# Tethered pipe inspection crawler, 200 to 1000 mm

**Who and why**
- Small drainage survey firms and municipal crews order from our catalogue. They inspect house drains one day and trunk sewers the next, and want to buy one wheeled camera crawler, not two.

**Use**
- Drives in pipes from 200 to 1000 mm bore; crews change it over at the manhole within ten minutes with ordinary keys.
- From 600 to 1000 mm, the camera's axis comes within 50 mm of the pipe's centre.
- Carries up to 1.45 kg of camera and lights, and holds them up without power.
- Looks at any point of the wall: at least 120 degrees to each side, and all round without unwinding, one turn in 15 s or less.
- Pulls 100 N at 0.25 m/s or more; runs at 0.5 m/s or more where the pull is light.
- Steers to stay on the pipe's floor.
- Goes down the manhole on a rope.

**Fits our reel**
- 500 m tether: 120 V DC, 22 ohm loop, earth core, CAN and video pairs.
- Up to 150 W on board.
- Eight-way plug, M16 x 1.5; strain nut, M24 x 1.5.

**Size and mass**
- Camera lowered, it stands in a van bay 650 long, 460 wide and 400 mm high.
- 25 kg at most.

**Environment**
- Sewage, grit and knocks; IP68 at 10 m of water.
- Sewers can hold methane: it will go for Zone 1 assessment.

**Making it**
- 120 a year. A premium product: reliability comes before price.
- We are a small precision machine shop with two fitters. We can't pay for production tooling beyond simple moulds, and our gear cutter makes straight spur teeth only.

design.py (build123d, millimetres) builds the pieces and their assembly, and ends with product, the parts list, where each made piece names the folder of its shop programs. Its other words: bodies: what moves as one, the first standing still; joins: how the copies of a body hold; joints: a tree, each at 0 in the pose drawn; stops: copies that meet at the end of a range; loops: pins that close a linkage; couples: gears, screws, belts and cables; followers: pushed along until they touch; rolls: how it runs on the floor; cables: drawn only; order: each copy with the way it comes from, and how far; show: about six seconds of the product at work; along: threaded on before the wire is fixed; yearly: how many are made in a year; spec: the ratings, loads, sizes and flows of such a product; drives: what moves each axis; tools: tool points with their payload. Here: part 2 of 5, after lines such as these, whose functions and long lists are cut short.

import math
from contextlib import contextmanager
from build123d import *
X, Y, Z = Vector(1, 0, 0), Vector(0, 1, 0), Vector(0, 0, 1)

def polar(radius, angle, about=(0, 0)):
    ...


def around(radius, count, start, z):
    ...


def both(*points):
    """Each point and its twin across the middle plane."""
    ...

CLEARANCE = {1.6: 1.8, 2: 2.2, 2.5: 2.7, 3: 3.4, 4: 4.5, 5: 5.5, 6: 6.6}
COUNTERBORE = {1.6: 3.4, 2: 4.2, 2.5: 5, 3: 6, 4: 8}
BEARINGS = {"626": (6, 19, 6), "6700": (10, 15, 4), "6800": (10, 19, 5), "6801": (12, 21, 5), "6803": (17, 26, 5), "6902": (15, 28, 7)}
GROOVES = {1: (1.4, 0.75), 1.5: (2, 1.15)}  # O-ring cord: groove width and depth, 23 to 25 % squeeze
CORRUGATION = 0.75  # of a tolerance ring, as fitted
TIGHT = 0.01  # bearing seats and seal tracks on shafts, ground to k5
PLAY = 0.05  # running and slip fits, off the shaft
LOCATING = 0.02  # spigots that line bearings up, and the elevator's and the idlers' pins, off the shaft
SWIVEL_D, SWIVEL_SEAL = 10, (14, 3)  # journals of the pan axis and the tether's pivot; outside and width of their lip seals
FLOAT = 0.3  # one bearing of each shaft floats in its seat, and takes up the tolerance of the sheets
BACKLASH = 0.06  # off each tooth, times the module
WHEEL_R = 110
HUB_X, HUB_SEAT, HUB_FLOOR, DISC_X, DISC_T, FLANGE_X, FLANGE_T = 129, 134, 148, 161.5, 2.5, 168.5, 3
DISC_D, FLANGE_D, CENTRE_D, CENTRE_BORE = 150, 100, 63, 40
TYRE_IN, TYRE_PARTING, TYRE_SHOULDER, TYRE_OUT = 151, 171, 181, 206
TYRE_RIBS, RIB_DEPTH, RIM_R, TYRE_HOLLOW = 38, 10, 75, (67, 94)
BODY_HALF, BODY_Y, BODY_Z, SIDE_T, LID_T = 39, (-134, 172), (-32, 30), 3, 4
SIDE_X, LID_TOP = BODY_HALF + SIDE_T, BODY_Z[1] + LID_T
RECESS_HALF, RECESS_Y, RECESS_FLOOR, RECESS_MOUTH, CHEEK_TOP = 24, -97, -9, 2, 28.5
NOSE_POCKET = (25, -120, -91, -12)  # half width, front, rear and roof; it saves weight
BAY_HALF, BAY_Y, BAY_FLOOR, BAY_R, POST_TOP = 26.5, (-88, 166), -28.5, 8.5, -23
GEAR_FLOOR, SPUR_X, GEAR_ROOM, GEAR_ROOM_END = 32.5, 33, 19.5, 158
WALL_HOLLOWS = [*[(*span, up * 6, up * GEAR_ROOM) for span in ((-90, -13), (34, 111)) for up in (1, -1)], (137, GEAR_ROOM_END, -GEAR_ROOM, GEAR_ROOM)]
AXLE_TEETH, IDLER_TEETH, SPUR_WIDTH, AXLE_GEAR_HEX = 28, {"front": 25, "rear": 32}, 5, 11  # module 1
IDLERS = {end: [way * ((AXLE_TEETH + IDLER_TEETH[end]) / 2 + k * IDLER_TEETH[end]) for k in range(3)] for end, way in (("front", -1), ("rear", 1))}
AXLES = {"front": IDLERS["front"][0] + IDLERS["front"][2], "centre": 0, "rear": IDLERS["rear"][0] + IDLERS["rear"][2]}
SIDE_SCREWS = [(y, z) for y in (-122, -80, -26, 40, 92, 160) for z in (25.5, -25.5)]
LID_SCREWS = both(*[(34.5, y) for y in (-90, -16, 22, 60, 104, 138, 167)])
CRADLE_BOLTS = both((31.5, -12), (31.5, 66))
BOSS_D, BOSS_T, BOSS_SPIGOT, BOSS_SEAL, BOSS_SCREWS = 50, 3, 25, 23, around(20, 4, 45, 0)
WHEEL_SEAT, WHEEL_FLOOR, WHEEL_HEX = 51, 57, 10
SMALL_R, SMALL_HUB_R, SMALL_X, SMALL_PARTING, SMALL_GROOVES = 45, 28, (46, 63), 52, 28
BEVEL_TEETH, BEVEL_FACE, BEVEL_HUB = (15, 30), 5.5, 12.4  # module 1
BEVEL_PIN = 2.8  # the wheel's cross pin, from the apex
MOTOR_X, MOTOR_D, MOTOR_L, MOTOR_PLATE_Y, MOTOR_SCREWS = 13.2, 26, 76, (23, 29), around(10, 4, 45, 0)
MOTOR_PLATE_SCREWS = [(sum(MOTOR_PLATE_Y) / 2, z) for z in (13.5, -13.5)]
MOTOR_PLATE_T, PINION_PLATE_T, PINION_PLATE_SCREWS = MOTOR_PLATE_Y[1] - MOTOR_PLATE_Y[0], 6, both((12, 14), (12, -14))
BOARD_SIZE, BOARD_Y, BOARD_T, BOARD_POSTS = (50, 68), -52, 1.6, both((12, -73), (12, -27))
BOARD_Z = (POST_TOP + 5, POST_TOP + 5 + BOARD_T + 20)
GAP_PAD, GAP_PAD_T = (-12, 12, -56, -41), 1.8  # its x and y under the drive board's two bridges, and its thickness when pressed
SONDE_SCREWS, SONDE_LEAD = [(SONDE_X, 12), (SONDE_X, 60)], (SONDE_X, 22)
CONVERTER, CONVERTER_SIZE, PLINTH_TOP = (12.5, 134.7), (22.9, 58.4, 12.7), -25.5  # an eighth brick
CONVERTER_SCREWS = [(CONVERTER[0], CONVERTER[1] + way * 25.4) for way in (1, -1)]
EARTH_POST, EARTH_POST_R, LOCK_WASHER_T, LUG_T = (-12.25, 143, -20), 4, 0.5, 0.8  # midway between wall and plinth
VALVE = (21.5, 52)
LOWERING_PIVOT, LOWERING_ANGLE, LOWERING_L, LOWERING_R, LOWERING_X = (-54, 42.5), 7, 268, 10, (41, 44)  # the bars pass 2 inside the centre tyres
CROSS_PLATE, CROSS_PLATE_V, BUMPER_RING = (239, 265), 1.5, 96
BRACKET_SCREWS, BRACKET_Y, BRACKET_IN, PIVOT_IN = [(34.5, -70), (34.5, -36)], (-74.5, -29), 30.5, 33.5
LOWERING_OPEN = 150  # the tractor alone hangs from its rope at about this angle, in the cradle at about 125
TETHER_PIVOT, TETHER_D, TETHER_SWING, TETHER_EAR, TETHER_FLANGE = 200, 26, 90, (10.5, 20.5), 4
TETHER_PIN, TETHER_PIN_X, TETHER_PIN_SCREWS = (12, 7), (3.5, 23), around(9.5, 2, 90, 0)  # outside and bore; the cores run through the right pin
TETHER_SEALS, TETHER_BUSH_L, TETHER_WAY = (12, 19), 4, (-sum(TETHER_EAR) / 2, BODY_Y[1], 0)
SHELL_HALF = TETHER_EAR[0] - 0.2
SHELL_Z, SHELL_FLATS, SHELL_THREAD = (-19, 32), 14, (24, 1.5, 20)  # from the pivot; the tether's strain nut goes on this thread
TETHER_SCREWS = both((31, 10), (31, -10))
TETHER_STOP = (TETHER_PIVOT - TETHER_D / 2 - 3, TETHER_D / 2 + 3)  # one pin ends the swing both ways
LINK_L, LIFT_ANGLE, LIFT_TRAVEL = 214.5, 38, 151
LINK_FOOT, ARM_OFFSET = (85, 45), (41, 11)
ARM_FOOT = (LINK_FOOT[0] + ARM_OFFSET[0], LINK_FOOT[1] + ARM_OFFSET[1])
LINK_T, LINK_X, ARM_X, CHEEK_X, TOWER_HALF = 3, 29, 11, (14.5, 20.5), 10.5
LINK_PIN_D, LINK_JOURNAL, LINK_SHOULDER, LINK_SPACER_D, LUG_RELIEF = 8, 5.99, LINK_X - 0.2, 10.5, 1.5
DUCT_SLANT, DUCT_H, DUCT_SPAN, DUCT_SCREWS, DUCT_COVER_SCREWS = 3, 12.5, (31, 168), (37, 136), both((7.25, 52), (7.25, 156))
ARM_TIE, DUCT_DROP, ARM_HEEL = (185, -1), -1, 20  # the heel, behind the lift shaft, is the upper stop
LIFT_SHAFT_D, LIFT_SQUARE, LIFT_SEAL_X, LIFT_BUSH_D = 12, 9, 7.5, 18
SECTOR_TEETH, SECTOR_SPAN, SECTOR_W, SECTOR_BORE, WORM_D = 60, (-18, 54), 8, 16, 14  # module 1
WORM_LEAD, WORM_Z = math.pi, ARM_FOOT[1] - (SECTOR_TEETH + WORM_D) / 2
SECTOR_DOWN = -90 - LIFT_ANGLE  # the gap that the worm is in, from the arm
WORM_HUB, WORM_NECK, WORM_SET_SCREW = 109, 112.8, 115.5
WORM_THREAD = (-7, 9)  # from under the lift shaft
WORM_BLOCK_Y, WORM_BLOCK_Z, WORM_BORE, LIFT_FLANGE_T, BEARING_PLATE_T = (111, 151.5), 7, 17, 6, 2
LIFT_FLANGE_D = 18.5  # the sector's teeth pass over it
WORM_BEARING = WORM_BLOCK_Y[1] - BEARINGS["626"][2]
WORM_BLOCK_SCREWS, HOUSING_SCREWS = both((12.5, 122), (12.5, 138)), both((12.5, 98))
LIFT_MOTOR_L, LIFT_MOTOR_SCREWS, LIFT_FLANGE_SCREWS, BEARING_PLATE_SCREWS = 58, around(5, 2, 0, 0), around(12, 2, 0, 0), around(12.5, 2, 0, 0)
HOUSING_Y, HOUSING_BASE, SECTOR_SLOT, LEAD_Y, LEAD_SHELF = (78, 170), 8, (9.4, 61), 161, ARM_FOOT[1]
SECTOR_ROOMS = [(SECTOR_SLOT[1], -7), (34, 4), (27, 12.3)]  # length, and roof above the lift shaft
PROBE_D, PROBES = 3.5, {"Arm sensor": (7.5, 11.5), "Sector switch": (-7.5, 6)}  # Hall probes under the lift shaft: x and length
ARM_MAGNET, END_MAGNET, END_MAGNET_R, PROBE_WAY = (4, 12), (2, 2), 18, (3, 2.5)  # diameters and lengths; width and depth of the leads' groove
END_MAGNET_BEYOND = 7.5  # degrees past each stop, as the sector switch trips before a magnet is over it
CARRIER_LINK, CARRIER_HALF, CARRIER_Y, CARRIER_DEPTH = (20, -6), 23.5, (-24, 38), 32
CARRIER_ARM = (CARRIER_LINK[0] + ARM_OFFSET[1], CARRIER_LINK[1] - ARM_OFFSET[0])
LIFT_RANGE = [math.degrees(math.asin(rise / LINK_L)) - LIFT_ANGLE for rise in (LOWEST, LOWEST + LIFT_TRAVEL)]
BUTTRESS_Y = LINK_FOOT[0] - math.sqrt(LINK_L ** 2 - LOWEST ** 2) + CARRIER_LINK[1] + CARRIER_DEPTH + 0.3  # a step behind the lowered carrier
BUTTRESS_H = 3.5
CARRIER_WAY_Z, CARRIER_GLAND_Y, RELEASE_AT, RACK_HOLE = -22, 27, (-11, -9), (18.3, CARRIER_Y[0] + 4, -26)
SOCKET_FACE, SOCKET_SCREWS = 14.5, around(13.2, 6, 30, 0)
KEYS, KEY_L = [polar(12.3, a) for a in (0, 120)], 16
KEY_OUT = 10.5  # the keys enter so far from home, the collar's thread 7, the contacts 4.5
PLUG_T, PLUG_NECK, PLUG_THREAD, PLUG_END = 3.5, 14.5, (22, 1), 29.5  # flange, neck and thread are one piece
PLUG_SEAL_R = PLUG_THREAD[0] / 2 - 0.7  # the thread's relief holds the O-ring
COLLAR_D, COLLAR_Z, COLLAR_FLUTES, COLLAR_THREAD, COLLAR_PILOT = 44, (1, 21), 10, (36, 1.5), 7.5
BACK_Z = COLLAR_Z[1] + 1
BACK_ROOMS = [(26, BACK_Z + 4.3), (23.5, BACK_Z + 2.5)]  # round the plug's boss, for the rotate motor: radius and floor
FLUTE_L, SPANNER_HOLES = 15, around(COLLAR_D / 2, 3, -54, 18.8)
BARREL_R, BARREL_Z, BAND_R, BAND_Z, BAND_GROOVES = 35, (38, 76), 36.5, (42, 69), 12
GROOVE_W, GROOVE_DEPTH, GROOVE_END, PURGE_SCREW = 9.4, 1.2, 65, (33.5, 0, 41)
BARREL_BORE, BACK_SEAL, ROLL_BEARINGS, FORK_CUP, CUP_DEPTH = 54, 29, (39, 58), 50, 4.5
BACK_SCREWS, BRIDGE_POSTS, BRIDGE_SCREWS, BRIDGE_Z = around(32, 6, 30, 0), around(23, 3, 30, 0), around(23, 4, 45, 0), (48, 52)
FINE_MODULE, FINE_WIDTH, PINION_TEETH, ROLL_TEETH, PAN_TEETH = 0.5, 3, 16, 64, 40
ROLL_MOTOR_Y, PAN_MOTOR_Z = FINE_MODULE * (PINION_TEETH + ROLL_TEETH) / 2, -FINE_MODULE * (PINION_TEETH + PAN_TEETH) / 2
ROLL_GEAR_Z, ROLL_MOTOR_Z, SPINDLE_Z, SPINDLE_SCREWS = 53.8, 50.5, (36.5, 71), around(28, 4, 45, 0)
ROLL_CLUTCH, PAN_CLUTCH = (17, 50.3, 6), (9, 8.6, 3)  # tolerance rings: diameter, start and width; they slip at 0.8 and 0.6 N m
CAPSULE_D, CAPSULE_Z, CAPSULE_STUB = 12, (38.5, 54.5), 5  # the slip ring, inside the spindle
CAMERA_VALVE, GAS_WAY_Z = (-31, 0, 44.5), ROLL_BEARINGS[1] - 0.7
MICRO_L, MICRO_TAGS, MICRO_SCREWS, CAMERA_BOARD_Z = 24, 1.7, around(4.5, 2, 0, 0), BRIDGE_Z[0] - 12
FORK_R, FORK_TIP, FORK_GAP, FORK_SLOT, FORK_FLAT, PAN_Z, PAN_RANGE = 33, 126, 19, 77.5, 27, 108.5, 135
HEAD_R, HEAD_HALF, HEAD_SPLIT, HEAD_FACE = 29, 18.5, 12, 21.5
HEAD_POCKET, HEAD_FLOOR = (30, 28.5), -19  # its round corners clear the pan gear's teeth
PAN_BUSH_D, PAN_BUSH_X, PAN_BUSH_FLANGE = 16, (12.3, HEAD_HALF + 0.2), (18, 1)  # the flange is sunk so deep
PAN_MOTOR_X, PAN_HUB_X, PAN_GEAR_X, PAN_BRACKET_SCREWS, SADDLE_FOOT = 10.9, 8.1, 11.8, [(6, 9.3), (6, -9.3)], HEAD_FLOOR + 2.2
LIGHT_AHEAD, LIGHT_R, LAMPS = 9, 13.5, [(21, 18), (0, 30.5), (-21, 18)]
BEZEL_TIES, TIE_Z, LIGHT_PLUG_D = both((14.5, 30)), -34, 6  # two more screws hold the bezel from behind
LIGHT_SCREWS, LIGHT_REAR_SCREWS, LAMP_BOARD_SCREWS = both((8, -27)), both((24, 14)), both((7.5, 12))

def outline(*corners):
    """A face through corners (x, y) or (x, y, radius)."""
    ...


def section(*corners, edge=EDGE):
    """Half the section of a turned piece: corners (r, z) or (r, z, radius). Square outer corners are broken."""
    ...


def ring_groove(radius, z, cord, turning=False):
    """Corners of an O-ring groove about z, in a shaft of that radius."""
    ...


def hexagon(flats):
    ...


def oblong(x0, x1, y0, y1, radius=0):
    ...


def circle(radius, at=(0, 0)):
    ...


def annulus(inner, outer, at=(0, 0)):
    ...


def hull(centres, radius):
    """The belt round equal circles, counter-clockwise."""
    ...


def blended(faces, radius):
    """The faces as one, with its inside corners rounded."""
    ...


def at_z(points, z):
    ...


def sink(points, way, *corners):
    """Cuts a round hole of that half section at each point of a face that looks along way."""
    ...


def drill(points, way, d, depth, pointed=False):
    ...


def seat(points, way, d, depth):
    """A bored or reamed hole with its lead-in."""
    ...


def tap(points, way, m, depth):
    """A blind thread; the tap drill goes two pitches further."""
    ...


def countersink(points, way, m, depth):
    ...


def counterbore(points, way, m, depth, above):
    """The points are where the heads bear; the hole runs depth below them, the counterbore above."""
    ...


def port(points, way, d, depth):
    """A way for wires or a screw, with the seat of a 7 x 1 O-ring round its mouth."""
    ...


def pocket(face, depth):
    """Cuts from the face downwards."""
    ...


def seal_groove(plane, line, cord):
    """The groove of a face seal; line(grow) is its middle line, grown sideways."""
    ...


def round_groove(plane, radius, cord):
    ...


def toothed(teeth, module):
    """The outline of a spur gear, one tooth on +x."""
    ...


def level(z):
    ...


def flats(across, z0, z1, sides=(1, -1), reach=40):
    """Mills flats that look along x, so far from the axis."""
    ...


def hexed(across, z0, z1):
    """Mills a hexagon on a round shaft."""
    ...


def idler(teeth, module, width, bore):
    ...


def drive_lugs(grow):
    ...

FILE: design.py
def make_tyre_wall():  # bonded in, it closes the hollow tyre
    inner, outer, back = TYRE_HOLLOW[0] + 0.05, TYRE_HOLLOW[1] - 0.05, DISC_X + DISC_T
    with BuildPart() as wall:
        revolve(section((outer, TYRE_IN), (88, TYRE_IN), (79, DISC_X - 0.5, 3), (DISC_D / 2 + 0.2, DISC_X), (DISC_D / 2 + 0.1, back), (inner, back), (inner, back + 4),
                        (79, back + 3, 3), (outer - 3, TYRE_IN + 6), (outer, TYRE_IN + 6), edge=0), Axis.Z)
    return wall.part


def make_large_tyre():
    inner, outer = TYRE_HOLLOW
    root, web, back = WHEEL_R - RIB_DEPTH, FLANGE_X + 0.4, DISC_X + DISC_T  # the flange squeezes the web by 0.4
    with BuildPart(mode=Mode.PRIVATE) as rib:
        side = outline((root - 3, TYRE_IN + 0.2), (root + 2, TYRE_IN + 0.2), (WHEEL_R - 1.5, TYRE_IN + 2, 2), (WHEEL_R, TYRE_PARTING),
                       (WHEEL_R - 0.5, TYRE_SHOULDER, 4),
                       (99, 194, 60), (85, TYRE_OUT - 1, 3), (RIM_R - 1, TYRE_OUT - 0.2), (RIM_R - 1, TYRE_OUT - 8), (root - 5, TYRE_SHOULDER - 3))
        extrude(Plane.XZ * side, 6, both=True)
        plan = outline(*[(side * half, z) for side in (1, -1) for half, z in ((4.2, TYRE_IN), (4.8, TYRE_PARTING), (3.1, TYRE_OUT))[::side]])
        extrude(Plane.YZ * plan, WHEEL_R + 1, mode=Mode.INTERSECT)
    with BuildPart() as tyre:
        revolve(section((outer, TYRE_IN), (root - 1, TYRE_IN), (root, TYRE_PARTING), (root - 0.5, TYRE_SHOULDER), (root - 4, TYRE_SHOULDER + 1),
                        (RIM_R + 0.5, TYRE_OUT - 6),
                        (RIM_R, TYRE_OUT), (RIM_R - 4, TYRE_OUT, 1), (61, FLANGE_X + FLANGE_T, 6), (FLANGE_D / 2 + 0.3, FLANGE_X + FLANGE_T), (FLANGE_D / 2 + 0.2, web),
                        (CENTRE_D / 2, web), (CENTRE_D / 2, back), (inner, back), (inner, back + 4), (RIM_R - 2, TYRE_OUT - 11, 1.5),
                        (outer, TYRE_SHOULDER - 4, 6), edge=0), Axis.Z)  # hollow
        with PolarLocations(0, TYRE_RIBS, start_angle=180 / TYRE_RIBS):
            add(rib.part)
        extrude(level(back) * drive_lugs(0.1), web - back, mode=Mode.SUBTRACT)
    return tyre.part


# ================================================================ tractor
def gear_room(grow=0):
    return oblong(AXLES["front"] - GEAR_ROOM - grow, GEAR_ROOM_END + grow, -GEAR_ROOM - grow, GEAR_ROOM + grow, 6 + grow)


def bay(grow=0):
    return oblong(-BAY_HALF - grow, BAY_HALF + grow, BAY_Y[0] - grow, BAY_Y[1] + grow, BAY_R + grow)


def side_seal(grow=0):
    return gear_room(2.5 + grow)


def lid_seal(grow=0):
    return bay(2.3 + grow)


def make_body():
    (nose, tail), (bottom, top) = BODY_Y, BODY_Z
    with BuildPart() as body:
        side_view = outline((nose + 9, bottom), (tail - 4, bottom), (tail, bottom + 4), (tail, top), (RECESS_Y, top), (RECESS_Y, CHEEK_TOP),
                            (nose + 6, CHEEK_TOP), (nose, CHEEK_TOP - 6), (nose, bottom + 9))
        extrude(Plane.YZ * side_view, BODY_HALF, both=True)
        for side in (1, -1):
            pocket(level(top) * outline((side * (BODY_HALF - 4), nose), (side * BODY_HALF, nose), (side * BODY_HALF, nose + 4)), top - bottom)
        pocket(level(top) * oblong(-RECESS_HALF, RECESS_HALF, nose - 10, RECESS_Y, 6), top - RECESS_FLOOR - BUTTRESS_H)  # the carrier sinks in here
        pocket(level(top) * oblong(-RECESS_HALF, RECESS_HALF, nose - 10, BUTTRESS_Y, 6), top - RECESS_FLOOR)  # the step takes knocks on the lowered camera off the links
        mouth = RECESS_HALF + RECESS_MOUTH
        pocket(level(top) * outline((-mouth, nose), (mouth, nose), (RECESS_HALF, nose + RECESS_MOUTH), (-RECESS_HALF, nose + RECESS_MOUTH)), top - RECESS_FLOOR)
        half, front, rear, roof = NOSE_POCKET
        pocket(level(roof) * oblong(-half, half, front, rear, 6.2), roof - bottom)
        pocket(level(top) * bay(), top - PLINTH_TOP)
        floor = outline((-BAY_HALF, BAY_Y[0], BAY_R), (BAY_HALF, BAY_Y[0], BAY_R), (BAY_HALF, 104, BAY_R), (2, 104, 3), (2, BAY_Y[1], BAY_R),
                        (-BAY_HALF, BAY_Y[1], BAY_R))
        pocket(level(PLINTH_TOP) * floor, PLINTH_TOP - BAY_FLOOR)  # leaves the plinth that cools the converter
        extrude([level(BAY_FLOOR) * circle(3.5, p) for p in BOARD_POSTS], POST_TOP - BAY_FLOOR)
        extrude(level(BAY_FLOOR) * oblong(*GAP_PAD), BOARD_Z[0] - GAP_PAD_T - BAY_FLOOR)  # the land that cools the drive board
        extrude(level(BAY_FLOOR) * circle(EARTH_POST_R, EARTH_POST[:2]), EARTH_POST[2] - BAY_FLOOR)
        tap([EARTH_POST], Z, 4, 8)
        seal_groove(level(top), lid_seal, 1.5)
        tap(at_z(LID_SCREWS + both(*BRACKET_SCREWS), top), Z, 3, 5)
        tap(at_z(BOARD_POSTS, POST_TOP), Z, 3, 6.8)
        tap(at_z(CONVERTER_SCREWS, PLINTH_TOP), Z, 3, 4.1)
        tap(at_z(CRADLE_BOLTS, bottom), -Z, 5, 8.5)
        tap([(x, tail, z) for x, z in TETHER_SCREWS], Y, 4, 8)
        drill([TETHER_WAY], Y, 5, tail - BAY_Y[1])
        for side in (1, -1):
            face, floor, way = Plane.YZ.offset(side * BODY_HALF), side * GEAR_FLOOR, X * side
            extrude(face * gear_room(), BODY_HALF - GEAR_FLOOR, dir=-way, mode=Mode.SUBTRACT)
            extrude(face * (side_seal(1) - side_seal(-1)).faces()[0], GROOVES[1.5][1], dir=-way, mode=Mode.SUBTRACT)
            hollows = [Plane.YZ.offset(floor) * oblong(*span, 6.2) for span in WALL_HOLLOWS]
            extrude(hollows, 4.5, dir=-way, mode=Mode.SUBTRACT)
            tap([(side * BODY_HALF, *p) for p in SIDE_SCREWS], way, 3, 6)
            seat([(floor, y, 0) for y in AXLES.values()], way, 19, 5)  # 6800, H7
            drill([(floor, AXLES["front"], 0)], way, 16, 5.5)
            drill([(floor, AXLES[end], 0) for end in ("centre", "rear")], way, 16, GEAR_FLOOR - BAY_HALF)
            seat([(floor, y, 0) for row in IDLERS.values() for y in row], way, 6, GEAR_FLOOR - BAY_HALF)
            countersink([(floor, *p) for p in MOTOR_PLATE_SCREWS], way, 3, GEAR_FLOOR - BAY_HALF)
    return body.part


def make_side_cover():
    front, rear = SIDE_SCREWS[0][0] - 6, SIDE_SCREWS[-1][0] + 8
    with BuildPart() as cover:
        extrude(oblong(front, rear, -BODY_Z[1], BODY_Z[1], 6), SIDE_T / 2, both=True)
        seat([(y, 0, SIDE_T / 2) for y in AXLES.values()], Z, BOSS_SPIGOT, SIDE_T)
        drill([(y + p[0], p[1], SIDE_T / 2) for y in AXLES.values() for p in BOSS_SCREWS], Z, 3, SIDE_T)
        countersink(at_z(SIDE_SCREWS, SIDE_T / 2), Z, 3, SIDE_T)
    return cover.part


def make_axle_boss():
    spigot, nose, face, floor = (BOSS_SPIGOT - PLAY) / 2, WHEEL_SEAT - 0.5, SIDE_X + BOSS_T, BODY_HALF + 5 + FLOAT
    with BuildPart() as boss:
        revolve(section((10.5, BODY_HALF), (spigot, BODY_HALF), (spigot, SIDE_X), (BOSS_D / 2, SIDE_X), (BOSS_D / 2, face, 1),
                        (15, face, 1.5), (15, nose), (9.5, nose), (9.5, nose - 4.2), (8.5, nose - 4.2), (8.5, floor), (10.5, floor)), Axis.Z)
        round_groove(level(SIDE_X + GROOVES[1][1]), BOSS_SEAL, 1)
        countersink(at_z(BOSS_SCREWS, face), Z, 3, BOSS_T)
    return boss.part


def axle(start):
    end, collar, inner, outer = WHEEL_FLOOR - 0.3, BODY_HALF - 1, (10 + TIGHT) / 2, (12 + TIGHT) / 2
    with BuildPart() as shaft:
        revolve(section((0, start), (inner, start), (inner, SPUR_X), (6.25, SPUR_X), (6.25, collar), (7, collar), (7, BODY_HALF), (outer, BODY_HALF),
                        (outer, WHEEL_SEAT), (5.7, WHEEL_SEAT), (5.7, end), (0, end)), Axis.Z)
        hexed(AXLE_GEAR_HEX, SPUR_X, collar)
        hexed(WHEEL_HEX, WHEEL_SEAT, end)
        tap([(0, 0, end)], Z, 5, 10)
    return shaft.part


def make_wheel_axle():
    return axle(GEAR_FLOOR - 4.8)


def make_centre_axle():
    with BuildPart() as shaft:
        add(axle(BEVEL_HUB))
        drill([(6, 0, MOTOR_X + BEVEL_PIN)], X, 3, 12)
    return shaft.part


def make_axle_gear():
    with BuildPart() as gear:
        extrude(toothed(AXLE_TEETH, 1), SPUR_WIDTH)
        extrude(hexagon(AXLE_GEAR_HEX), SPUR_WIDTH, mode=Mode.SUBTRACT)
    return gear.part


def make_front_idler():
    return idler(IDLER_TEETH["front"], 1, SPUR_WIDTH, 8)


def make_rear_idler():
    return idler(IDLER_TEETH["rear"], 1, SPUR_WIDTH, 8)


def bulkhead():
    half = BAY_HALF - PLAY / 2
    return outline((half, -17), (half, 17), (8, 17, 3), (4, 9, 3), (-4, 9, 3), (-8, 17, 3), (-half, 17), (-half, -17))  # the leads cross in the notch


def make_motor_plate():  # z along the motors
    thick = MOTOR_PLATE_T
    with BuildPart() as plate:
        extrude(bulkhead(), thick)
        for x in (MOTOR_X, -MOTOR_X):
            seat([(x, 0, 0)], -Z, 13, thick)
            countersink([(x + p[0], p[1], thick) for p in MOTOR_SCREWS], Z, 3, thick)
        drill(at_z(PINION_PLATE_SCREWS, thick), Z, 3, thick)
        for side in (1, -1):
            tap([(side * (BAY_HALF - PLAY / 2), z, thick / 2) for _, z in MOTOR_PLATE_SCREWS], X * side, 3, 7)
    return plate.part


def make_pinion_plate():  # its bearings take the bevel gears' forces off the motors; it centres itself on the pinions before it is screwed tight
    thick = PINION_PLATE_T
    with BuildPart() as plate:
        extrude(bulkhead(), thick)
        seat(both((MOTOR_X, 0, thick)), Z, 21, 5)  # 6801, H7
        drill(both((MOTOR_X, 0, thick)), Z, 18, thick)
        drill(at_z(PINION_PLATE_SCREWS, thick), Z, CLEARANCE[3], thick)
    return plate.part


def make_lid():
    with BuildPart() as lid:
        (notch_front, notch_rear), edge, inner = BRACKET_Y, BODY_HALF, BRACKET_IN
        right = [(edge, RECESS_Y, 3), (edge, notch_front - 3), (inner, notch_front - 3, 2.5), (inner, notch_rear + 3, 2.5), (edge, notch_rear + 3),
                 (edge, BODY_Y[1], 3)]
        extrude(level(BODY_Z[1]) * outline(*right, *[(-c[0], *c[1:]) for c in reversed(right)]), LID_T)
        countersink(at_z(LID_SCREWS, LID_TOP), Z, 3, LID_T)
        pocket(level(LID_TOP) * sector_slot(SECTOR_SLOT[1]), LID_T)
        drill(at_z(WORM_BLOCK_SCREWS + HOUSING_SCREWS, LID_TOP), Z, CLEARANCE[3], LID_T)
        drill([(x, ARM_FOOT[0], LID_TOP) for x, _ in PROBES.values()], Z, CLEARANCE[3], LID_T)
        drill([(0, LEAD_Y, LID_TOP)], Z, 7, LID_T)
        drill([(*VALVE, LID_TOP)], Z, 8, LID_T)
        port(at_z(SONDE_SCREWS, LID_TOP), Z, CLEARANCE[3], LID_T)
        port([(*SONDE_LEAD, LID_TOP)], Z, 4, LID_T)
    return lid.part


def make_small_hub():
    back, face = SMALL_X
    with BuildPart() as hub:
        revolve(section((0, WHEEL_SEAT), (24, WHEEL_SEAT), (25, back), (SMALL_HUB_R, back), (SMALL_HUB_R, back + 4), (SMALL_HUB_R + 2.5, back + 4),
                        (SMALL_HUB_R + 2.5, back + 9), (SMALL_HUB_R, back + 9), (SMALL_HUB_R, face, 0), (21, face), (17, face - 2.5), (13, face - 2.5),
                        (11, face - 4), (11, WHEEL_FLOOR), (0, WHEEL_FLOOR), edge=0), Axis.Z)
        extrude(level(WHEEL_SEAT) * hexagon(WHEEL_HEX), WHEEL_FLOOR - WHEEL_SEAT, mode=Mode.SUBTRACT)
    return hub.part


def tread_groove():
    """A long groove, from the small tyre's crown down its shoulder."""
    face, crown = SMALL_X[1], SMALL_PARTING - 2
    with BuildPart(mode=Mode.PRIVATE) as groove:
        extrude(level(crown) * outline((SMALL_R + 1, -3), (SMALL_R + 1, 3), (32.5, 0.4), (32.5, -0.4)), face - crown + 1)
        extrude(Plane.XZ * outline((31, face + 1), (SMALL_R - 3.5, SMALL_PARTING + 1.5), (SMALL_R - 3.4, crown), (SMALL_R + 1, crown), (SMALL_R + 1, face + 1)),
                4, both=True, mode=Mode.INTERSECT)
    return groove.part


def make_small_tyre():
    back, face = SMALL_X
    long = tread_groove()
    with BuildPart() as tyre:
        revolve(section((SMALL_HUB_R, back), (SMALL_R - 1, back, 1.5), (SMALL_R, SMALL_PARTING - 2), (SMALL_R - 0.6, SMALL_PARTING + 2, 6), (34, face, 4),
                        (SMALL_HUB_R, face),
                        (SMALL_HUB_R, back + 9), (SMALL_HUB_R + 2.5, back + 9), (SMALL_HUB_R + 2.5, back + 4), (SMALL_HUB_R, back + 4), edge=0), Axis.Z)
        with PolarLocations(0, SMALL_GROOVES):
            add(long, mode=Mode.SUBTRACT)
        between = [Rot(0, 0, 360 * (k + 0.5) / SMALL_GROOVES) for k in range(SMALL_GROOVES)]
        notch = level(back) * outline((SMALL_R + 1, -2), (SMALL_R + 1, 2), (SMALL_R - 4, 0.8), (SMALL_R - 4, -0.8))
        extrude([turn * notch for turn in between], 3, dir=Z, mode=Mode.SUBTRACT)
        short = level(face - 4.5) * outline((40.5, -0.3), (40.5, 0.3), (35.5, 1.1), (35.5, -1.1))
        extrude([turn * short for turn in between], 5, dir=Z, mode=Mode.SUBTRACT)
    return tyre.part


def make_wheel_lock():
    top = SMALL_X[1] + 3
    with BuildPart() as lock:
        revolve(section((0, WHEEL_FLOOR), (9, WHEEL_FLOOR), (9, top - 2), (7, top), (0, top)), Axis.Z)
        hexed(16, WHEEL_FLOOR + 3, top)
        sink([(0, 0, top)], Z, (0, 0), (4.5, 0), (4.5, -5), (2.75, -5), (2.75, -10), (0, -10))
    return lock.part


def make_left_bracket():
    (front, rear), (y, z), base = BRACKET_Y, LOWERING_PIVOT, BODY_Z[1]
    under_bar = lambda at, angle: z + (at - y) * math.tan(math.radians(angle)) - LOWERING_R / abs(math.cos(math.radians(angle)))
    ledge, low, high = under_bar(rear - 6, LOWERING_ANGLE), under_bar(y - 15, LOWERING_OPEN), under_bar(front, LOWERING_OPEN)
    with BuildPart() as bracket:
        extrude(Plane.YZ.offset(BRACKET_IN + 0.2) * oblong(front, rear, base, LID_TOP), LOWERING_X[0] - BRACKET_IN - 0.3)
        extrude(Plane.YZ.offset(PIVOT_IN) * outline((y - 11, base), (y + 11, base), (y + 11, z + 11, 11), (y - 11, z + 11, 11)), LOWERING_X[0] - 0.1 - PIVOT_IN)
        extrude(Plane.YZ.offset(39) * oblong(rear - 6, rear, base, ledge), LOWERING_X[1] - 39)  # the bar lies on it
        stop = outline((front, base), (y - 15, base), (y - 15, low), (front, high))
        extrude(Plane.YZ.offset(39) * stop, LOWERING_X[1] - 0.7 - 39)  # and swings forward onto this
        drill([(LOWERING_X[0], y, z)], X, 6, LOWERING_X[0] - PIVOT_IN)
        countersink(at_z(BRACKET_SCREWS, LID_TOP), Z, 3, LID_T)
    return bracket.part


def make_right_bracket():
    with BuildPart() as bracket:
        add(make_left_bracket())
        mirror(about=Plane.YZ, mode=Mode.REPLACE)
    return bracket.part


def make_lowering_bar():
    r, thick = LOWERING_R, LOWERING_X[1] - LOWERING_X[0]
    with BuildPart() as bar:
        extrude(outline((-r, -r, r), (180, -r, 80), (LOWERING_L, -1.5, 3), (LOWERING_L, 7.5, 3), (156, r), (152, r - 2.5, 3), (146, r - 2.5, 3), (142, r),
                        (-r, r, r)), thick)
        drill([(0, 0, thick)], Z, 8, thick)
        extrude(oblong(CROSS_PLATE[0] + 2.9, CROSS_PLATE[1] - 4.9, CROSS_PLATE_V - 0.1, CROSS_PLATE_V + 3.1), thick, mode=Mode.SUBTRACT)
    return bar.part

def make_cross_plate():
    front, rear = CROSS_PLATE
    right = [(LOWERING_X[0], front), (LOWERING_X[0], front + 3), (LOWERING_X[1], front + 3), (LOWERING_X[1], rear - 5), (LOWERING_X[0], rear - 5),
             (LOWERING_X[0], rear)]
    with BuildPart() as plate:
        extrude(outline(*right, *[(-x, y) for x, y in reversed(right)]), 3)
        extrude(hull([(-8, (front + rear) / 2), (8, (front + rear) / 2)], 6), 3, mode=Mode.SUBTRACT)  # for the rope's hook
    return plate.part


def make_pivot_screw():
    tip, seat_x, head, r = PIVOT_IN + 0.1, LOWERING_X[0] - 0.1, LOWERING_X[1] + 0.1, 4 - PLAY / 2
    with BuildPart() as screw:
        revolve(section((0, tip), (2.3, tip), (3, tip + 0.7), (3, seat_x - 2.2), (2.3, seat_x - 1.5), (2.3, seat_x), (r, seat_x, 0), (r, head), (8.5, head),
                        (8.5, head + 3), (0, head + 3)), Axis.Z)
        pocket(level(head + 3) * hexagon(4), 2.5)
        drill([(0, 0, head + 3)], Z, 4, 3, pointed=True)
    return screw.part


def make_tether_fork():
    tail, (inner, outer), r, top = BODY_Y[1], TETHER_EAR, SHELL_FLATS - 0.5, TETHER_STOP[1] + 6
    end = TETHER_PIVOT + r
    ear = outline((tail, -r), (end, -r, r), (end, r, r), (TETHER_STOP[0] + 7, r, 5.5), (TETHER_STOP[0] + 4, top, 3), (tail, top))
    right = [(36, -r - 1, 3), (36, r + 1, 3), (outer, top)]
    with BuildPart() as fork:
        extrude(Plane.XZ.offset(-tail) * outline(*right, *[(-c[0], *c[1:]) for c in reversed(right)]), TETHER_FLANGE, dir=Y)
        for side in (1, -1):
            extrude(Plane.YZ.offset(side * inner) * ear, outer - inner, dir=X * side)
            seat([(side * outer, TETHER_PIVOT, 0)], X * side, TETHER_PIN[0], outer - inner)
            tap([(side * outer, TETHER_PIVOT, p[1]) for p in TETHER_PIN_SCREWS], X * side, 3, 6.5)
        drill([(x, tail + TETHER_FLANGE, z) for x, z in TETHER_SCREWS], Y, CLEARANCE[4], TETHER_FLANGE)
        drill([(outer, *TETHER_STOP)], X, 6, 2 * outer)
        port([TETHER_WAY], -Y, 4, TETHER_PIVOT - tail)
    return fork.part


def make_tether_pin():  # fast in the fork; x points to the tractor
    r, bore, (start, end), face = (TETHER_PIN[0] - PLAY) / 2, TETHER_PIN[1] / 2, TETHER_PIN_X, TETHER_EAR[1]
    journal, shoulder = (SWIVEL_D - LOCATING) / 2, TETHER_EAR[0]
    with BuildPart() as pin:
        revolve(section((bore, start), (journal, start), (journal, shoulder), (r, shoulder), *[c for x in TETHER_SEALS for c in ring_groove(r, x, 1)],
                        (r, face), (13, face), (13, end), (0, end), (0, face - 2), (bore, face - 2)), Axis.Z)
        drill([(r + 0.1, 0, -TETHER_WAY[0])], X, 4, r)
        drill(at_z(TETHER_PIN_SCREWS, end), Z, CLEARANCE[3], end - face)
    return pin.part


def make_tether_shell():  # z rearward from the pivot
    r, flat, (front, rear), (m, pitch, start) = TETHER_D / 2, SHELL_HALF, SHELL_Z, SHELL_THREAD
    root, shoulder = m / 2 - 1.1, start - 2 * pitch
    with BuildPart() as shell:
        revolve(section((0, front), (r - 1, front), (r, front + 1), (r, shoulder, 0), (root, shoulder), (root, start - 1), (m / 2, start), (m / 2, rear - 1),
                        (m / 2 - 1, rear), (8, rear), (8, rear - 8), (7.25, rear - 8), (7.25, rear - 12), (4, rear - 12, 0), (4, 0), (0, 0)), Axis.Z)
        flats(flat, front, SHELL_FLATS)
        for side in (1, -1):
            seat([(side * flat, 0, 0)], X * side, SWIVEL_SEAL[0], SWIVEL_SEAL[1] + 0.1)  # lip seal, H7
            drill([(side * flat, 0, 0)], X * side, SWIVEL_D + 2, flat)  # bush, H7
    return shell.part


# ================================================================ elevator
def sector_slot(length):
    return hull([(0, ARM_FOOT[0] - way * (length - SECTOR_SLOT[0]) / 2) for way in (1, -1)], SECTOR_SLOT[0] / 2)


def housing_seal(grow=0):
    return oblong(-17.5 - grow, 17.5 + grow, 91 - grow, HOUSING_Y[1] - 2.2 + grow, 5 + grow)


def make_lift_housing():
    (front, rear), (y, z), top = HOUSING_Y, ARM_FOOT, LID_TOP + HOUSING_BASE
    tower = [(y - 32.5, top), (y - 32.5, z - 5), (y - 16, z + 14.5, 6), (y + 16, z + 14.5, 6), (y + 27.5, LEAD_SHELF, 3.2), (rear, LEAD_SHELF), (rear, top)]
    with BuildPart() as housing:
        extrude(level(LID_TOP) * oblong(-CHEEK_X[1], CHEEK_X[1], front, rear), HOUSING_BASE)
        extrude(Plane.YZ * outline(*tower), TOWER_HALF, both=True)
        lug_r = LINK_FOOT[0] - front
        pocket(level(top) * oblong(-CHEEK_X[0], CHEEK_X[0], front - 5, front + 2 * lug_r - 1, 3.1), LUG_RELIEF)  # under the link pin
        for side in (1, -1):
            lug = outline((front, top), (front + 2 * lug_r, top), (front + 2 * lug_r, LINK_FOOT[1] + lug_r, lug_r), (front, LINK_FOOT[1] + lug_r, lug_r))
            extrude(Plane.YZ.offset(side * CHEEK_X[0]) * lug, CHEEK_X[1] - CHEEK_X[0], dir=X * side)
            seat([(side * CHEEK_X[1], *LINK_FOOT)], X * side, LINK_PIN_D, CHEEK_X[1] - CHEEK_X[0])
        for length, roof in SECTOR_ROOMS:
            extrude(level(LID_TOP) * sector_slot(length), z + roof - LID_TOP, mode=Mode.SUBTRACT)
        for side in (1, -1):
            seat([(side * TOWER_HALF, y, z)], X * side, LIFT_BUSH_D, TOWER_HALF)
        extrude(level(LID_TOP) * (housing_seal(1) - housing_seal(-1)).faces()[0], GROOVES[1.5][1], mode=Mode.SUBTRACT)
        tap(at_z(WORM_BLOCK_SCREWS + HOUSING_SCREWS, LID_TOP), -Z, 3, 5)
        for x, length in PROBES.values():
            drill([(x, y, LID_TOP)], -Z, PROBE_D, length)
        drill([(0, LEAD_Y, LEAD_SHELF)], Z, 8, 5.5)
        drill([(0, LEAD_Y, LEAD_SHELF)], Z, 7, LEAD_SHELF - LID_TOP)
    return housing.part


def make_lift_bush():
    bore, r, start = LIFT_SHAFT_D / 2, (LIFT_BUSH_D - PLAY) / 2, SECTOR_W / 2 + 0.1
    with BuildPart() as bush:
        revolve(section((bore, start), (r, start), (r, TOWER_HALF), (bore, TOWER_HALF)), Axis.Z)
    return bush.part


def make_worm_block():  # packed with grease
    (front, rear), top, half = WORM_BLOCK_Y, BODY_Z[1], SECTOR_SLOT[0] / 2
    with BuildPart() as block:
        extrude(level(WORM_BLOCK_Z) * oblong(-16, 16, front, rear), top - WORM_BLOCK_Z)
        seat([(0, front, WORM_Z)], -Y, WORM_BORE, rear - front)
        seat([(0, rear, WORM_Z)], Y, 19, rear - WORM_BEARING)  # 626, H7
        pocket(level(top) * oblong(-half, half, front - 5, WORM_BEARING - 1, 2.1), 7)
        pocket(level(top) * oblong(-16, 16, ARM_FOOT[0] - PROBE_WAY[0] / 2, ARM_FOOT[0] + PROBE_WAY[0] / 2), PROBE_WAY[1])
        drill(at_z(WORM_BLOCK_SCREWS, top), Z, CLEARANCE[3], top - WORM_BLOCK_Z)
        tap([(x, front, WORM_Z) for x, _, _ in LIFT_FLANGE_SCREWS], -Y, 3, 6)
        tap([(x, rear, WORM_Z) for x, _, _ in BEARING_PLATE_SCREWS], Y, 3, 7)
    return block.part


def make_bearing_plate():  # holds the worm's bearing in against the arm's weight
    with BuildPart() as plate:
        extrude(oblong(-16, 16, -10.5, 10.5, 4), BEARING_PLATE_T)
        drill([(0, 0, BEARING_PLATE_T)], Z, 15, BEARING_PLATE_T)
        drill(at_z(BEARING_PLATE_SCREWS, BEARING_PLATE_T), Z, CLEARANCE[3], BEARING_PLATE_T)
    return plate.part


def make_lift_motor_flange():  # z towards the worm
    top, deep = LIFT_FLANGE_T + WORM_NECK - WORM_BLOCK_Y[0], BEARINGS["6700"][2] + FLOAT
    with BuildPart() as flange:
        extrude(blended([circle(LIFT_FLANGE_D / 2), hull([p[:2] for p in LIFT_FLANGE_SCREWS], 4)], 3.2), LIFT_FLANGE_T)
        extrude(level(LIFT_FLANGE_T) * circle((WORM_BORE - PLAY) / 2), top - LIFT_FLANGE_T)
        seat([(0, 0, top)], Z, 15, deep)  # 6700, H7
        drill([(0, 0, top)], Z, 13, deep + 0.5)
        seat([(0, 0, 0)], -Z, 5, LIFT_FLANGE_T)
        counterbore(at_z(LIFT_MOTOR_SCREWS, 1.5), Z, 2, 1.5, 3)
        drill(at_z(LIFT_FLANGE_SCREWS, LIFT_FLANGE_T), Z, CLEARANCE[3], LIFT_FLANGE_T)
    return flange.part


def make_worm():  # single start, right hand; z rearward from under the lift shaft
    (start, end), pitch = WORM_THREAD, WORM_D / 2
    root, tip, hub, journal, fit = pitch - 1.25, pitch + 1, WORM_HUB - ARM_FOOT[0], WORM_BEARING - ARM_FOOT[0], (6 + TIGHT / 2) / 2
    neck, tail = WORM_NECK - ARM_FOOT[0], WORM_BLOCK_Y[1] - 0.2 - ARM_FOOT[0]
    half = lambda r: WORM_LEAD / 4 + BACKLASH + (r - pitch) * math.tan(math.radians(20))
    gap = Plane.XZ * outline((root, -half(root)), (tip + 0.2, -half(tip + 0.2)), (tip + 0.2, half(tip + 0.2)), (root, half(root)))
    turn = Solid.sweep(gap, Wire([Edge.make_helix(WORM_LEAD, WORM_LEAD, pitch)]), is_frenet=True)
    with BuildPart() as worm:
        revolve(section((0, hub), ((10 + TIGHT) / 2, hub), ((10 + TIGHT) / 2, neck), (5.5, neck, 0), (5.5, start), (tip, start), (tip, end), (4, end), (4, journal),
                        (fit, journal), (fit, tail), (0, tail)), Axis.Z)
        tap([(0, 0, tail)], Z, 3, 6.5)
        for k in range(-3, 5):
            add(Pos(0, 0, (k - 0.25) * WORM_LEAD) * turn, mode=Mode.SUBTRACT)
        drill([(0, 0, hub)], -Z, 3, 9)
        drill([(5.5, 0, WORM_SET_SCREW - ARM_FOOT[0])], X, 3, 5)
    return worm.part


def worm_gap(z):
    """The gap that the worm rolls out of its wheel, so far from the wheel's middle plane; it lies on +x."""
    wheel, worm, slope, rise = SECTOR_TEETH / 2, WORM_D / 2, math.tan(math.radians(20)), WORM_LEAD / (2 * math.pi)
    root, flanks = math.sqrt((worm + 1.25) ** 2 - z * z) - worm, []
    for way in (1, -1):
        points = []
        for deep in (-1.5, (root - 1.5) / 2, root):  # into the wheel, from its pitch circle
            y, r = worm + deep, math.hypot(worm + deep, z)
            along = rise * math.atan2(z, y) + way * ((WORM_LEAD / 2 + BACKLASH) / 2 + (worm - r) * slope)
            touch = deep / (way * slope * y / r + rise * z / r ** 2)
            angle = math.atan2(touch, wheel - deep) - (touch - along) / wheel
            points.append((*polar(wheel - root if deep == root else math.hypot(touch, wheel - deep), math.degrees(angle)), z))
        flanks.append(points[::way])
    down, up = flanks
    return Wire([Edge.make_three_point_arc(*down), Edge.make_line(down[-1], up[0]), Edge.make_three_point_arc(*up), Edge.make_line(up[-1], down[0])])


def end_magnets():
    return [(*polar(END_MAGNET_R, SECTOR_DOWN - end - way * END_MAGNET_BEYOND), SECTOR_W / 2) for end, way in zip(LIFT_RANGE, (-1, 1))]


def make_sector():  # x along the arm; its throated teeth touch the worm along lines: 300 MPa at 8 N m, 370 where its tolerance ring slips
    (first, last), half, pitch, rim = (SECTOR_DOWN + a for a in SECTOR_SPAN), SECTOR_W / 2, 360 / SECTOR_TEETH, SECTOR_TEETH / 2 + 1.25
    wedge = outline((0, 0), polar(50, first), polar(50, (first + last) / 2), polar(50, last))
    gap = Solid.make_loft([worm_gap((half + 0.2) * k / 3) for k in range(-3, 4)])
    with BuildPart() as sector:
        revolve(section((0, -half), (rim, -half), (rim, half), (0, half), edge=0.5), Axis.Z)
        extrude(level(-half) * blended([wedge, circle(11.5)], 3), SECTOR_W, dir=Z, mode=Mode.INTERSECT)
        Torus((SECTOR_TEETH + WORM_D) / 2, WORM_D / 2 - 1, mode=Mode.SUBTRACT)
        add([Rot(0, 0, first + k * pitch) * gap for k in range(round((last - first) / pitch) + 1)], mode=Mode.SUBTRACT)
        seat([(0, 0, half)], Z, SECTOR_BORE, SECTOR_W)
        drill(end_magnets(), Z, *END_MAGNET)
    return sector.part


def make_lift_shaft():
    r, end, middle, half = (LIFT_SHAFT_D - PLAY) / 2, ARM_X + LINK_T - 0.1, SECTOR_BORE / 2 - CORRUGATION, SECTOR_W / 2
    with BuildPart() as shaft:
        revolve(section((0, -end), (r, -end), *ring_groove(r, -LIFT_SEAL_X, 1.5, turning=True), (r, -half), (middle, -half), (middle, half), (r, half),
                        *ring_groove(r, LIFT_SEAL_X, 1.5, turning=True), (r, end), (0, end)), Axis.Z)
        for side in (1, -1):
            rim = circle(r + 1) - oblong(*[way * (LIFT_SQUARE - PLAY) / 2 for way in (-1, 1, -1, 1)])
            extrude(level(side * ARM_X) * rim.faces()[0], LINK_T, dir=Z * side, mode=Mode.SUBTRACT)
            tap([(0, 0, side * end)], Z * side, 4, 7.5)
        drill([(0, middle, 0)], Y, ARM_MAGNET[0], 2 * middle)
    return shaft.part


def make_link():
    with BuildPart() as link:
        extrude(outline((-7, -7, 7), (7, -7), (45, -4, 20), (200, 2.7, 4), (LINK_L - 6.5, -6.5, 4), (LINK_L + 6.5, -6.5, 6.5), (LINK_L + 6.5, 4, 5),
                        (206, 17.3, 6), (29, 13.5, 20), (-7, 6.5, 7)), LINK_T)
        drill([(0, 0, LINK_T), (LINK_L, 0, LINK_T)], Z, 8, LINK_T)
    return link.part


def on_duct(along, up=DUCT_H / 2):
    """A point of the duct, on the arm's plates."""
    return polar(up, DUCT_SLANT + 90, polar(along, DUCT_SLANT, (0, DUCT_DROP)))


def on_heel(behind):
    """A point of the lift housing's base, on the plates of the arm at its highest."""
    angle = LIFT_ANGLE + LIFT_RANGE[1]
    return polar(ARM_FOOT[1] - LID_TOP - HOUSING_BASE, -90 - angle, polar(behind, 180 - angle))


def make_arm_plate():
    with BuildPart() as plate:
        extrude(outline((*on_heel(ARM_HEEL), 2), (*on_heel(1), 6), (4, -10, 10), (35, -6, 4), on_duct(47, 0), on_duct(169, 0), (188.5, -8.9, 4), (LINK_L + 6.5, -6.5, 6.5),
                        (LINK_L + 6.5, 6.5, 6.5), (202, 6.5, 3),
                        (195, 0, 2), (191, 2, 2), (190.5, 8.4, 2), (177, 20.3, 3), on_duct(170, DUCT_H), on_duct(25, DUCT_H), (-20, 8.5, 5)), LINK_T)
        extrude(oblong(*[way * LIFT_SQUARE / 2 for way in (-1, 1, -1, 1)], 0.5), LINK_T, mode=Mode.SUBTRACT)
        drill([(LINK_L, 0, LINK_T)], Z, 8, LINK_T)
        drill(at_z([ARM_TIE] + [on_duct(along) for along in DUCT_SCREWS], LINK_T), Z, CLEARANCE[3], LINK_T)
    return plate.part


def make_duct():  # x along the arm, z up
    top = DUCT_H - 1
    with BuildPart() as duct:
        extrude(oblong(*DUCT_SPAN, -ARM_X, ARM_X), top)
        pocket(level(top) * oblong(*DUCT_SPAN, -3.5, 3.5), 9)
        tap([(along, across, top) for across, along in DUCT_COVER_SCREWS], Z, 3, 8)
        for side in (1, -1):
            drill([(along, side * ARM_X, DUCT_H / 2) for along in DUCT_SCREWS], Y * side, 3, ARM_X - 3.5)
    return duct.part


def make_duct_cover():
    with BuildPart() as cover:
        extrude(oblong(*DUCT_SPAN, -ARM_X + 0.3, ARM_X - 0.3, 1), 1)
        drill([(along, across, 1) for across, along in DUCT_COVER_SCREWS], Z, CLEARANCE[3], 1)
    return cover.part


def make_arm_tie():
    with BuildPart() as tie:
        revolve(section((1.5, -ARM_X), (3.5, -ARM_X), (3.5, ARM_X), (1.5, ARM_X)), Axis.Z)
    return tie.part


def make_link_pin():  # hardened; it keeps its full diameter right up to the links, so that 725 N in each bends it with 145 MPa
    r, journal, shoulder, end = (LINK_PIN_D - LOCATING) / 2, LINK_JOURNAL / 2, LINK_SHOULDER, LINK_X + LINK_T + 0.1
    with BuildPart() as pin:
        revolve(section((0, -end), (journal, -end), (journal, -shoulder), (r, -shoulder), (r, shoulder), (journal, shoulder), (journal, end), (0, end)), Axis.Z)
        for side in (1, -1):
            tap([(0, 0, side * end)], Z * side, 4, 6.5)
    return pin.part


def make_link_spacer():
    bore, r = LINK_PIN_D / 2, LINK_SPACER_D / 2
    with BuildPart() as spacer:
        revolve(section((bore, CHEEK_X[1]), (r, CHEEK_X[1]), (r, LINK_X - 0.1), (bore, LINK_X - 0.1)), Axis.Z)
    return spacer.part


def make_arm_pin():  # its fine thread only keeps it in: three turns hold 4 kN, and the arm loads it with 0.7 kN across at most
    inner, outer = CHEEK_X
    with BuildPart() as pin:
        revolve(section((0, ARM_X - 0.5), (LINK_JOURNAL / 2, ARM_X - 0.5), (LINK_JOURNAL / 2, inner), (3.3, inner, 0), (4, inner + 0.7), (4, outer - 2.2),
                        (3.3, outer - 1.5), (3.3, outer),
                        (7, outer), (7, outer + 2), (0, outer + 2)), Axis.Z)
        pocket(level(outer + 2) * hexagon(3), 2.5)
        drill([(0, 0, outer + 2)], Z, 3, 3, pointed=True)
    return pin.part


def make_carrier():
    (bottom, top), (arm_y, arm_z), half = CARRIER_Y, CARRIER_ARM, CHEEK_X[1]
    right = [(14, bottom, 2), (14, bottom + 4, 2), (CARRIER_HALF, bottom + 4, 3), (CARRIER_HALF, 10, 3), (half, 14, 3), (half, top)]
    with BuildPart() as carrier:
        extrude(outline(*right, *[(-c[0], *c[1:]) for c in reversed(right)]), -CARRIER_DEPTH)
        chamfer(carrier.edges().group_by(Axis.Z)[-1], 1.5)
        for side in (1, -1):
            cheek = outline((top, -CARRIER_DEPTH), (top, arm_z - 9, 2), (arm_y - 5, arm_z - 9), (arm_y - 9, arm_z - 5), (arm_y - 9, -CARRIER_DEPTH))
            extrude(Plane.YZ.offset(side * CHEEK_X[0]) * cheek, half - CHEEK_X[0], dir=X * side)
            seat([(side * half, *CARRIER_LINK)], X * side, LINK_PIN_D, half)
            drill([(side * half, arm_y, arm_z)], X * side, 8, half - CHEEK_X[0])
        seat([(0, 0, 0)], Z, 20, CARRIER_DEPTH - 6)
        tap(SOCKET_SCREWS, Z, 2.5, 6.5)
        port([(0, top, CARRIER_WAY_Z)], Y, LIGHT_PLUG_D, top - 5)  # to the light
        drill([(0, CARRIER_GLAND_Y, -CARRIER_DEPTH)], -Z, 8, 6)
        drill([(0, CARRIER_GLAND_Y, -CARRIER_DEPTH)], -Z, 7, CARRIER_DEPTH + CARRIER_WAY_Z)
        tap([(x, top, z + LIGHT_AHEAD) for x, z in LIGHT_SCREWS], Y, 3, 7)
        drill([(CARRIER_HALF, *RELEASE_AT)], X, 10.5, 2)
        tap([(CARRIER_HALF, *RELEASE_AT)], X, 8, 8)
        drill([(CARRIER_HALF, RELEASE_AT[0] + 2, RELEASE_AT[1])], X, 2.5, CARRIER_HALF - 3.5)
        drill([RACK_HOLE], -Y, 3, 3, pointed=True)  # for the anodiser's rack
    return carrier.part


# ================================================================ camera
def make_camera_socket():
    r, root = COLLAR_THREAD[0] / 2, COLLAR_THREAD[0] / 2 - 1
    with BuildPart() as socket:
        revolve(section((8, -4), (10 - PLAY / 2, -4), *ring_groove(10 - PLAY / 2, -2, 1), (10 - PLAY / 2, 0), (root, 0), (root, 2), (r, 3),
                        (r, SOCKET_FACE - 1), (root, SOCKET_FACE),
                        (10, SOCKET_FACE, 0), (10, SOCKET_FACE - GROOVES[1][1]), (8, SOCKET_FACE - GROOVES[1][1], 0)), Axis.Z)
        counterbore(at_z(SOCKET_SCREWS, SOCKET_FACE - 4), Z, 2.5, SOCKET_FACE - 4, 4)
        drill(at_z(KEYS, SOCKET_FACE), Z, 3.1, KEY_OUT + 0.5, pointed=True)
    return socket.part


def make_collar():
    (rear, front), r, thread = COLLAR_Z, COLLAR_D / 2, COLLAR_THREAD[0] / 2
    lip, pilot, bore = SOCKET_FACE + PLUG_T, thread + 0.15, PLUG_NECK + 0.2
    with BuildPart() as collar:
        revolve(section((pilot, rear), (r - 1, rear), (r, rear + 1), (r, front - 1), (r - 1, front), (bore, front), (bore, lip), (thread + 0.3, lip),
                        (thread + 0.3, lip - 3), (thread, lip - 3), (thread, COLLAR_PILOT), (pilot, COLLAR_PILOT), edge=0), Axis.Z)
        sink(around(r + 2.3, COLLAR_FLUTES, 0, rear), -Z, (0, 0), (4, 0), (4, -FLUTE_L, 4), (0, -FLUTE_L))
        for x, y, z in SPANNER_HOLES:
            sink([(x, y, z)], Vector(x, y), (0, 0), (1.25, 0), (1.25, -2), (0, -2.75))
    return collar.part


def make_plug_flange():  # the collar is threaded onto its neck, and it is then screwed into the camera's back
    r, lip, root = PLUG_THREAD[0] / 2, SOCKET_FACE + PLUG_T, PLUG_SEAL_R
    with BuildPart() as flange:
        revolve(section((8, SOCKET_FACE), (16.5, SOCKET_FACE), (16.5, lip), (PLUG_NECK, lip), (PLUG_NECK, BACK_Z), (root, BACK_Z), (root, BACK_Z + 2), (r, BACK_Z + 2.7),
                        (r, PLUG_END - 0.7), (root, PLUG_END), (8, PLUG_END)), Axis.Z)
        drill(at_z(KEYS, SOCKET_FACE), -Z, 3, KEY_L - KEY_OUT + 0.7)
    return flange.part


def make_camera_back():
    rim, pilot, thread, gland = BARREL_Z[0], BARREL_BORE / 2 - PLAY / 2, PLUG_THREAD[0] / 2, PLUG_SEAL_R + GROOVES[1.5][1]
    with BuildPart() as back:
        revolve(section((thread, BACK_Z + 2.7), (gland, BACK_Z + 2.2), (gland, BACK_Z), (25, BACK_Z), (BARREL_R, rim - 2), (BARREL_R, rim), (pilot, rim),
                        (pilot, rim + 1), (BACK_ROOMS[0][0], rim + 1, 0), (BACK_ROOMS[0][0], PLUG_END), (thread, PLUG_END, 0)), Axis.Z)
        for r, floor in BACK_ROOMS:
            pocket(level(PLUG_END) * annulus(14, r), PLUG_END - floor)
        counterbore(at_z(BACK_SCREWS, rim - 2), -Z, 2, 2, 8)
    return back.part


def make_barrel():
    (rear, front), (start, end), bearing = BARREL_Z, BAND_Z, ROLL_BEARINGS[1]
    wall, floor = bearing - 0.8, SPINDLE_Z[1] - 4
    bore = [(31.15, front), (31.15, floor), (13, floor), (13, bearing), (11.5, bearing, 0), (11.5, wall, 0), (17.3, wall), (17.3, BRIDGE_Z[1]),
            (BARREL_BORE / 2, BRIDGE_Z[1]), (BARREL_BORE / 2, rear)]  # 6803 and lip seal, H7
    groove = level(GROOVE_END) * oblong(BAND_R - GROOVE_DEPTH, BAND_R + 8, -GROOVE_W / 2, GROOVE_W / 2, 3.1)
    with BuildPart() as barrel:
        revolve(section((BARREL_R, rear), (BARREL_R, start - 1.5), (BAND_R, start), (BAND_R, end), (BARREL_R - 0.5, end + 2), (FORK_R + 0.5, front), *bore), Axis.Z)
        pocket([Rot(0, 0, 360 * (k + 0.5) / BAND_GROOVES) * groove for k in range(BAND_GROOVES)], GROOVE_END - rear)
        round_groove(level(rear + GROOVES[1][1]), BACK_SEAL, 1)
        drill([(0, ROLL_MOTOR_Y, BRIDGE_Z[1])], -Z, 13, wall - BRIDGE_Z[1])  # room for the pinion
        tap(at_z(BACK_SCREWS, rear), -Z, 2, 5)
        tap(at_z(BRIDGE_SCREWS, BRIDGE_Z[1]), -Z, 2, 4.7)
        sink([CAMERA_VALVE], -X, (0, 6), (5, 6), (5, 0), (2.5, 0), (2.5, -5), (0, -5))  # the fill valve lies flush
        sink([PURGE_SCREW], X, (0, 4), (COUNTERBORE[2] / 2, 4), (COUNTERBORE[2] / 2, 0), (1, 0), (1, -7), (0, -7))  # lets the air out while it is filled
    return barrel.part


def make_bridge():  # carries the spindle's rear bearing, the rotate motor and the board
    (rear, front), pilot, bearing = BRIDGE_Z, (BARREL_BORE - PLAY) / 2, ROLL_BEARINGS[0]
    with BuildPart() as bridge:
        revolve(section((13, bearing), (14.7, bearing), (14.7, rear), (pilot, rear), (pilot, front), (11.5, front), (11.5, bearing + 5),
                        (13, bearing + 5)), Axis.Z)  # 6803, H7
        pocket(level(ROLL_MOTOR_Z) * oblong(-7.5, 7.5, ROLL_MOTOR_Y - 5.2, ROLL_MOTOR_Y + 12, 2.1), ROLL_MOTOR_Z - rear)
        drill([(0, ROLL_MOTOR_Y, front)], Z, 4, front - rear)
        drill([(x, y + ROLL_MOTOR_Y, front) for x, y, _ in MICRO_SCREWS], Z, CLEARANCE[1.6], front - rear)
        drill(at_z(BRIDGE_SCREWS, front), Z, CLEARANCE[2], front - rear)
        drill(at_z(BRIDGE_POSTS, front), Z, 2, front - rear)
    return bridge.part


def clutch_groove(radius, clutch):
    """Corners of a tolerance ring's groove, in a shaft of that radius."""
    d, start, width = clutch
    root = (d + PLAY) / 2 - CORRUGATION
    return (radius, start, 0), (root, start), (root, start + width), (radius, start + width, 0)


def make_spindle():
    (rear, face), track, spigot, room = SPINDLE_Z, ROLL_BEARINGS[1] + 5, (FORK_CUP - PLAY) / 2, CAPSULE_D / 2 + 0.05
    clip, flange, fit = ROLL_BEARINGS[0], face - 3.5, (17 + TIGHT) / 2
    with BuildPart() as spindle:
        revolve(section((room, rear), (fit, rear), (fit, clip - 1.1, 0), (8.1, clip - 1.1), (8.1, clip), (fit, clip, 0), *clutch_groove(fit, ROLL_CLUTCH),
                        (fit, track), (10, track), (10, flange), (31, flange), (31, face), (spigot, face), *ring_groove(spigot, face + 1.4, 1),
                        (spigot, face + 2.7), (spigot - 1.6, face + 2.7), (spigot - 2.2, face), (4.8, face), (4, face - 0.8), (4, CAPSULE_Z[1], 0),
                        (room, CAPSULE_Z[1])), Axis.Z)
        counterbore(at_z(SPINDLE_SCREWS, flange + 2.1), -Z, 2, 1.4, 2.1)
        drill([(0, 9, GAS_WAY_Z)], Y, 1, 6)  # lets the nitrogen on to fork and head
    return spindle.part


def clutch_gear(teeth, start, clutch, *hub):
    """A gear on a tolerance ring; the hub's corners run from its free end to the teeth."""
    with BuildPart() as gear:
        extrude(level(start) * toothed(teeth, FINE_MODULE), FINE_WIDTH)
        revolve(section((0, hub[0][1]), *hub, (0, start), edge=0), Axis.Z)
        seat([(0, 0, start + FINE_WIDTH)], Z, clutch[0] + PLAY, start + FINE_WIDTH - hub[0][1])
    return gear.part


def make_roll_gear():
    end = ROLL_BEARINGS[0] + 5.1
    return clutch_gear(ROLL_TEETH, ROLL_GEAR_Z, ROLL_CLUTCH, (9.9, end), (9.9, end + 1), (11, end + 2), (11, ROLL_GEAR_Z))


def make_pan_gear():  # dished, so that the head's bush reaches into it
    web, rim, face = PAN_MOTOR_X + 0.2, FINE_MODULE * (PAN_TEETH / 2 - 1.4), PAN_GEAR_X + FINE_WIDTH
    with BuildPart() as gear:
        add(clutch_gear(PAN_TEETH, PAN_GEAR_X, PAN_CLUTCH, (7.3, PAN_HUB_X), (7.3, web), (rim, web), (rim, PAN_GEAR_X)))
        drill([(0, 0, face)], Z, PAN_BUSH_D, face - PAN_BUSH_X[0] + 0.2)
        seat([(0, 0, PAN_BUSH_X[0] - 0.2)], Z, PAN_CLUTCH[0] + PLAY, PAN_CLUTCH[2])
    return gear.part


def make_pan_bush():  # fast in the head: its bore carries the head and its rim the thrust, so that the lip seal's track bears no load
    (start, end), (flange, sunk), (seal, wide) = PAN_BUSH_X, PAN_BUSH_FLANGE, SWIVEL_SEAL
    bore, r, rim, wall = SWIVEL_D / 2, (PAN_BUSH_D - PLAY) / 2, flange / 2 - 0.1, HEAD_POCKET[0] / 2
    with BuildPart() as bush:
        revolve(section((bore, start, 0), (r - 0.3, start), (r - 0.3, wall - 0.1), (r, wall + 0.2), (r, HEAD_HALF - sunk), (rim, HEAD_HALF - sunk, 0), (rim, end, 0),
                        (seal / 2, end), (seal / 2, end - wide - 0.1), (bore, end - wide - 0.1)), Axis.Z)
    return bush.part
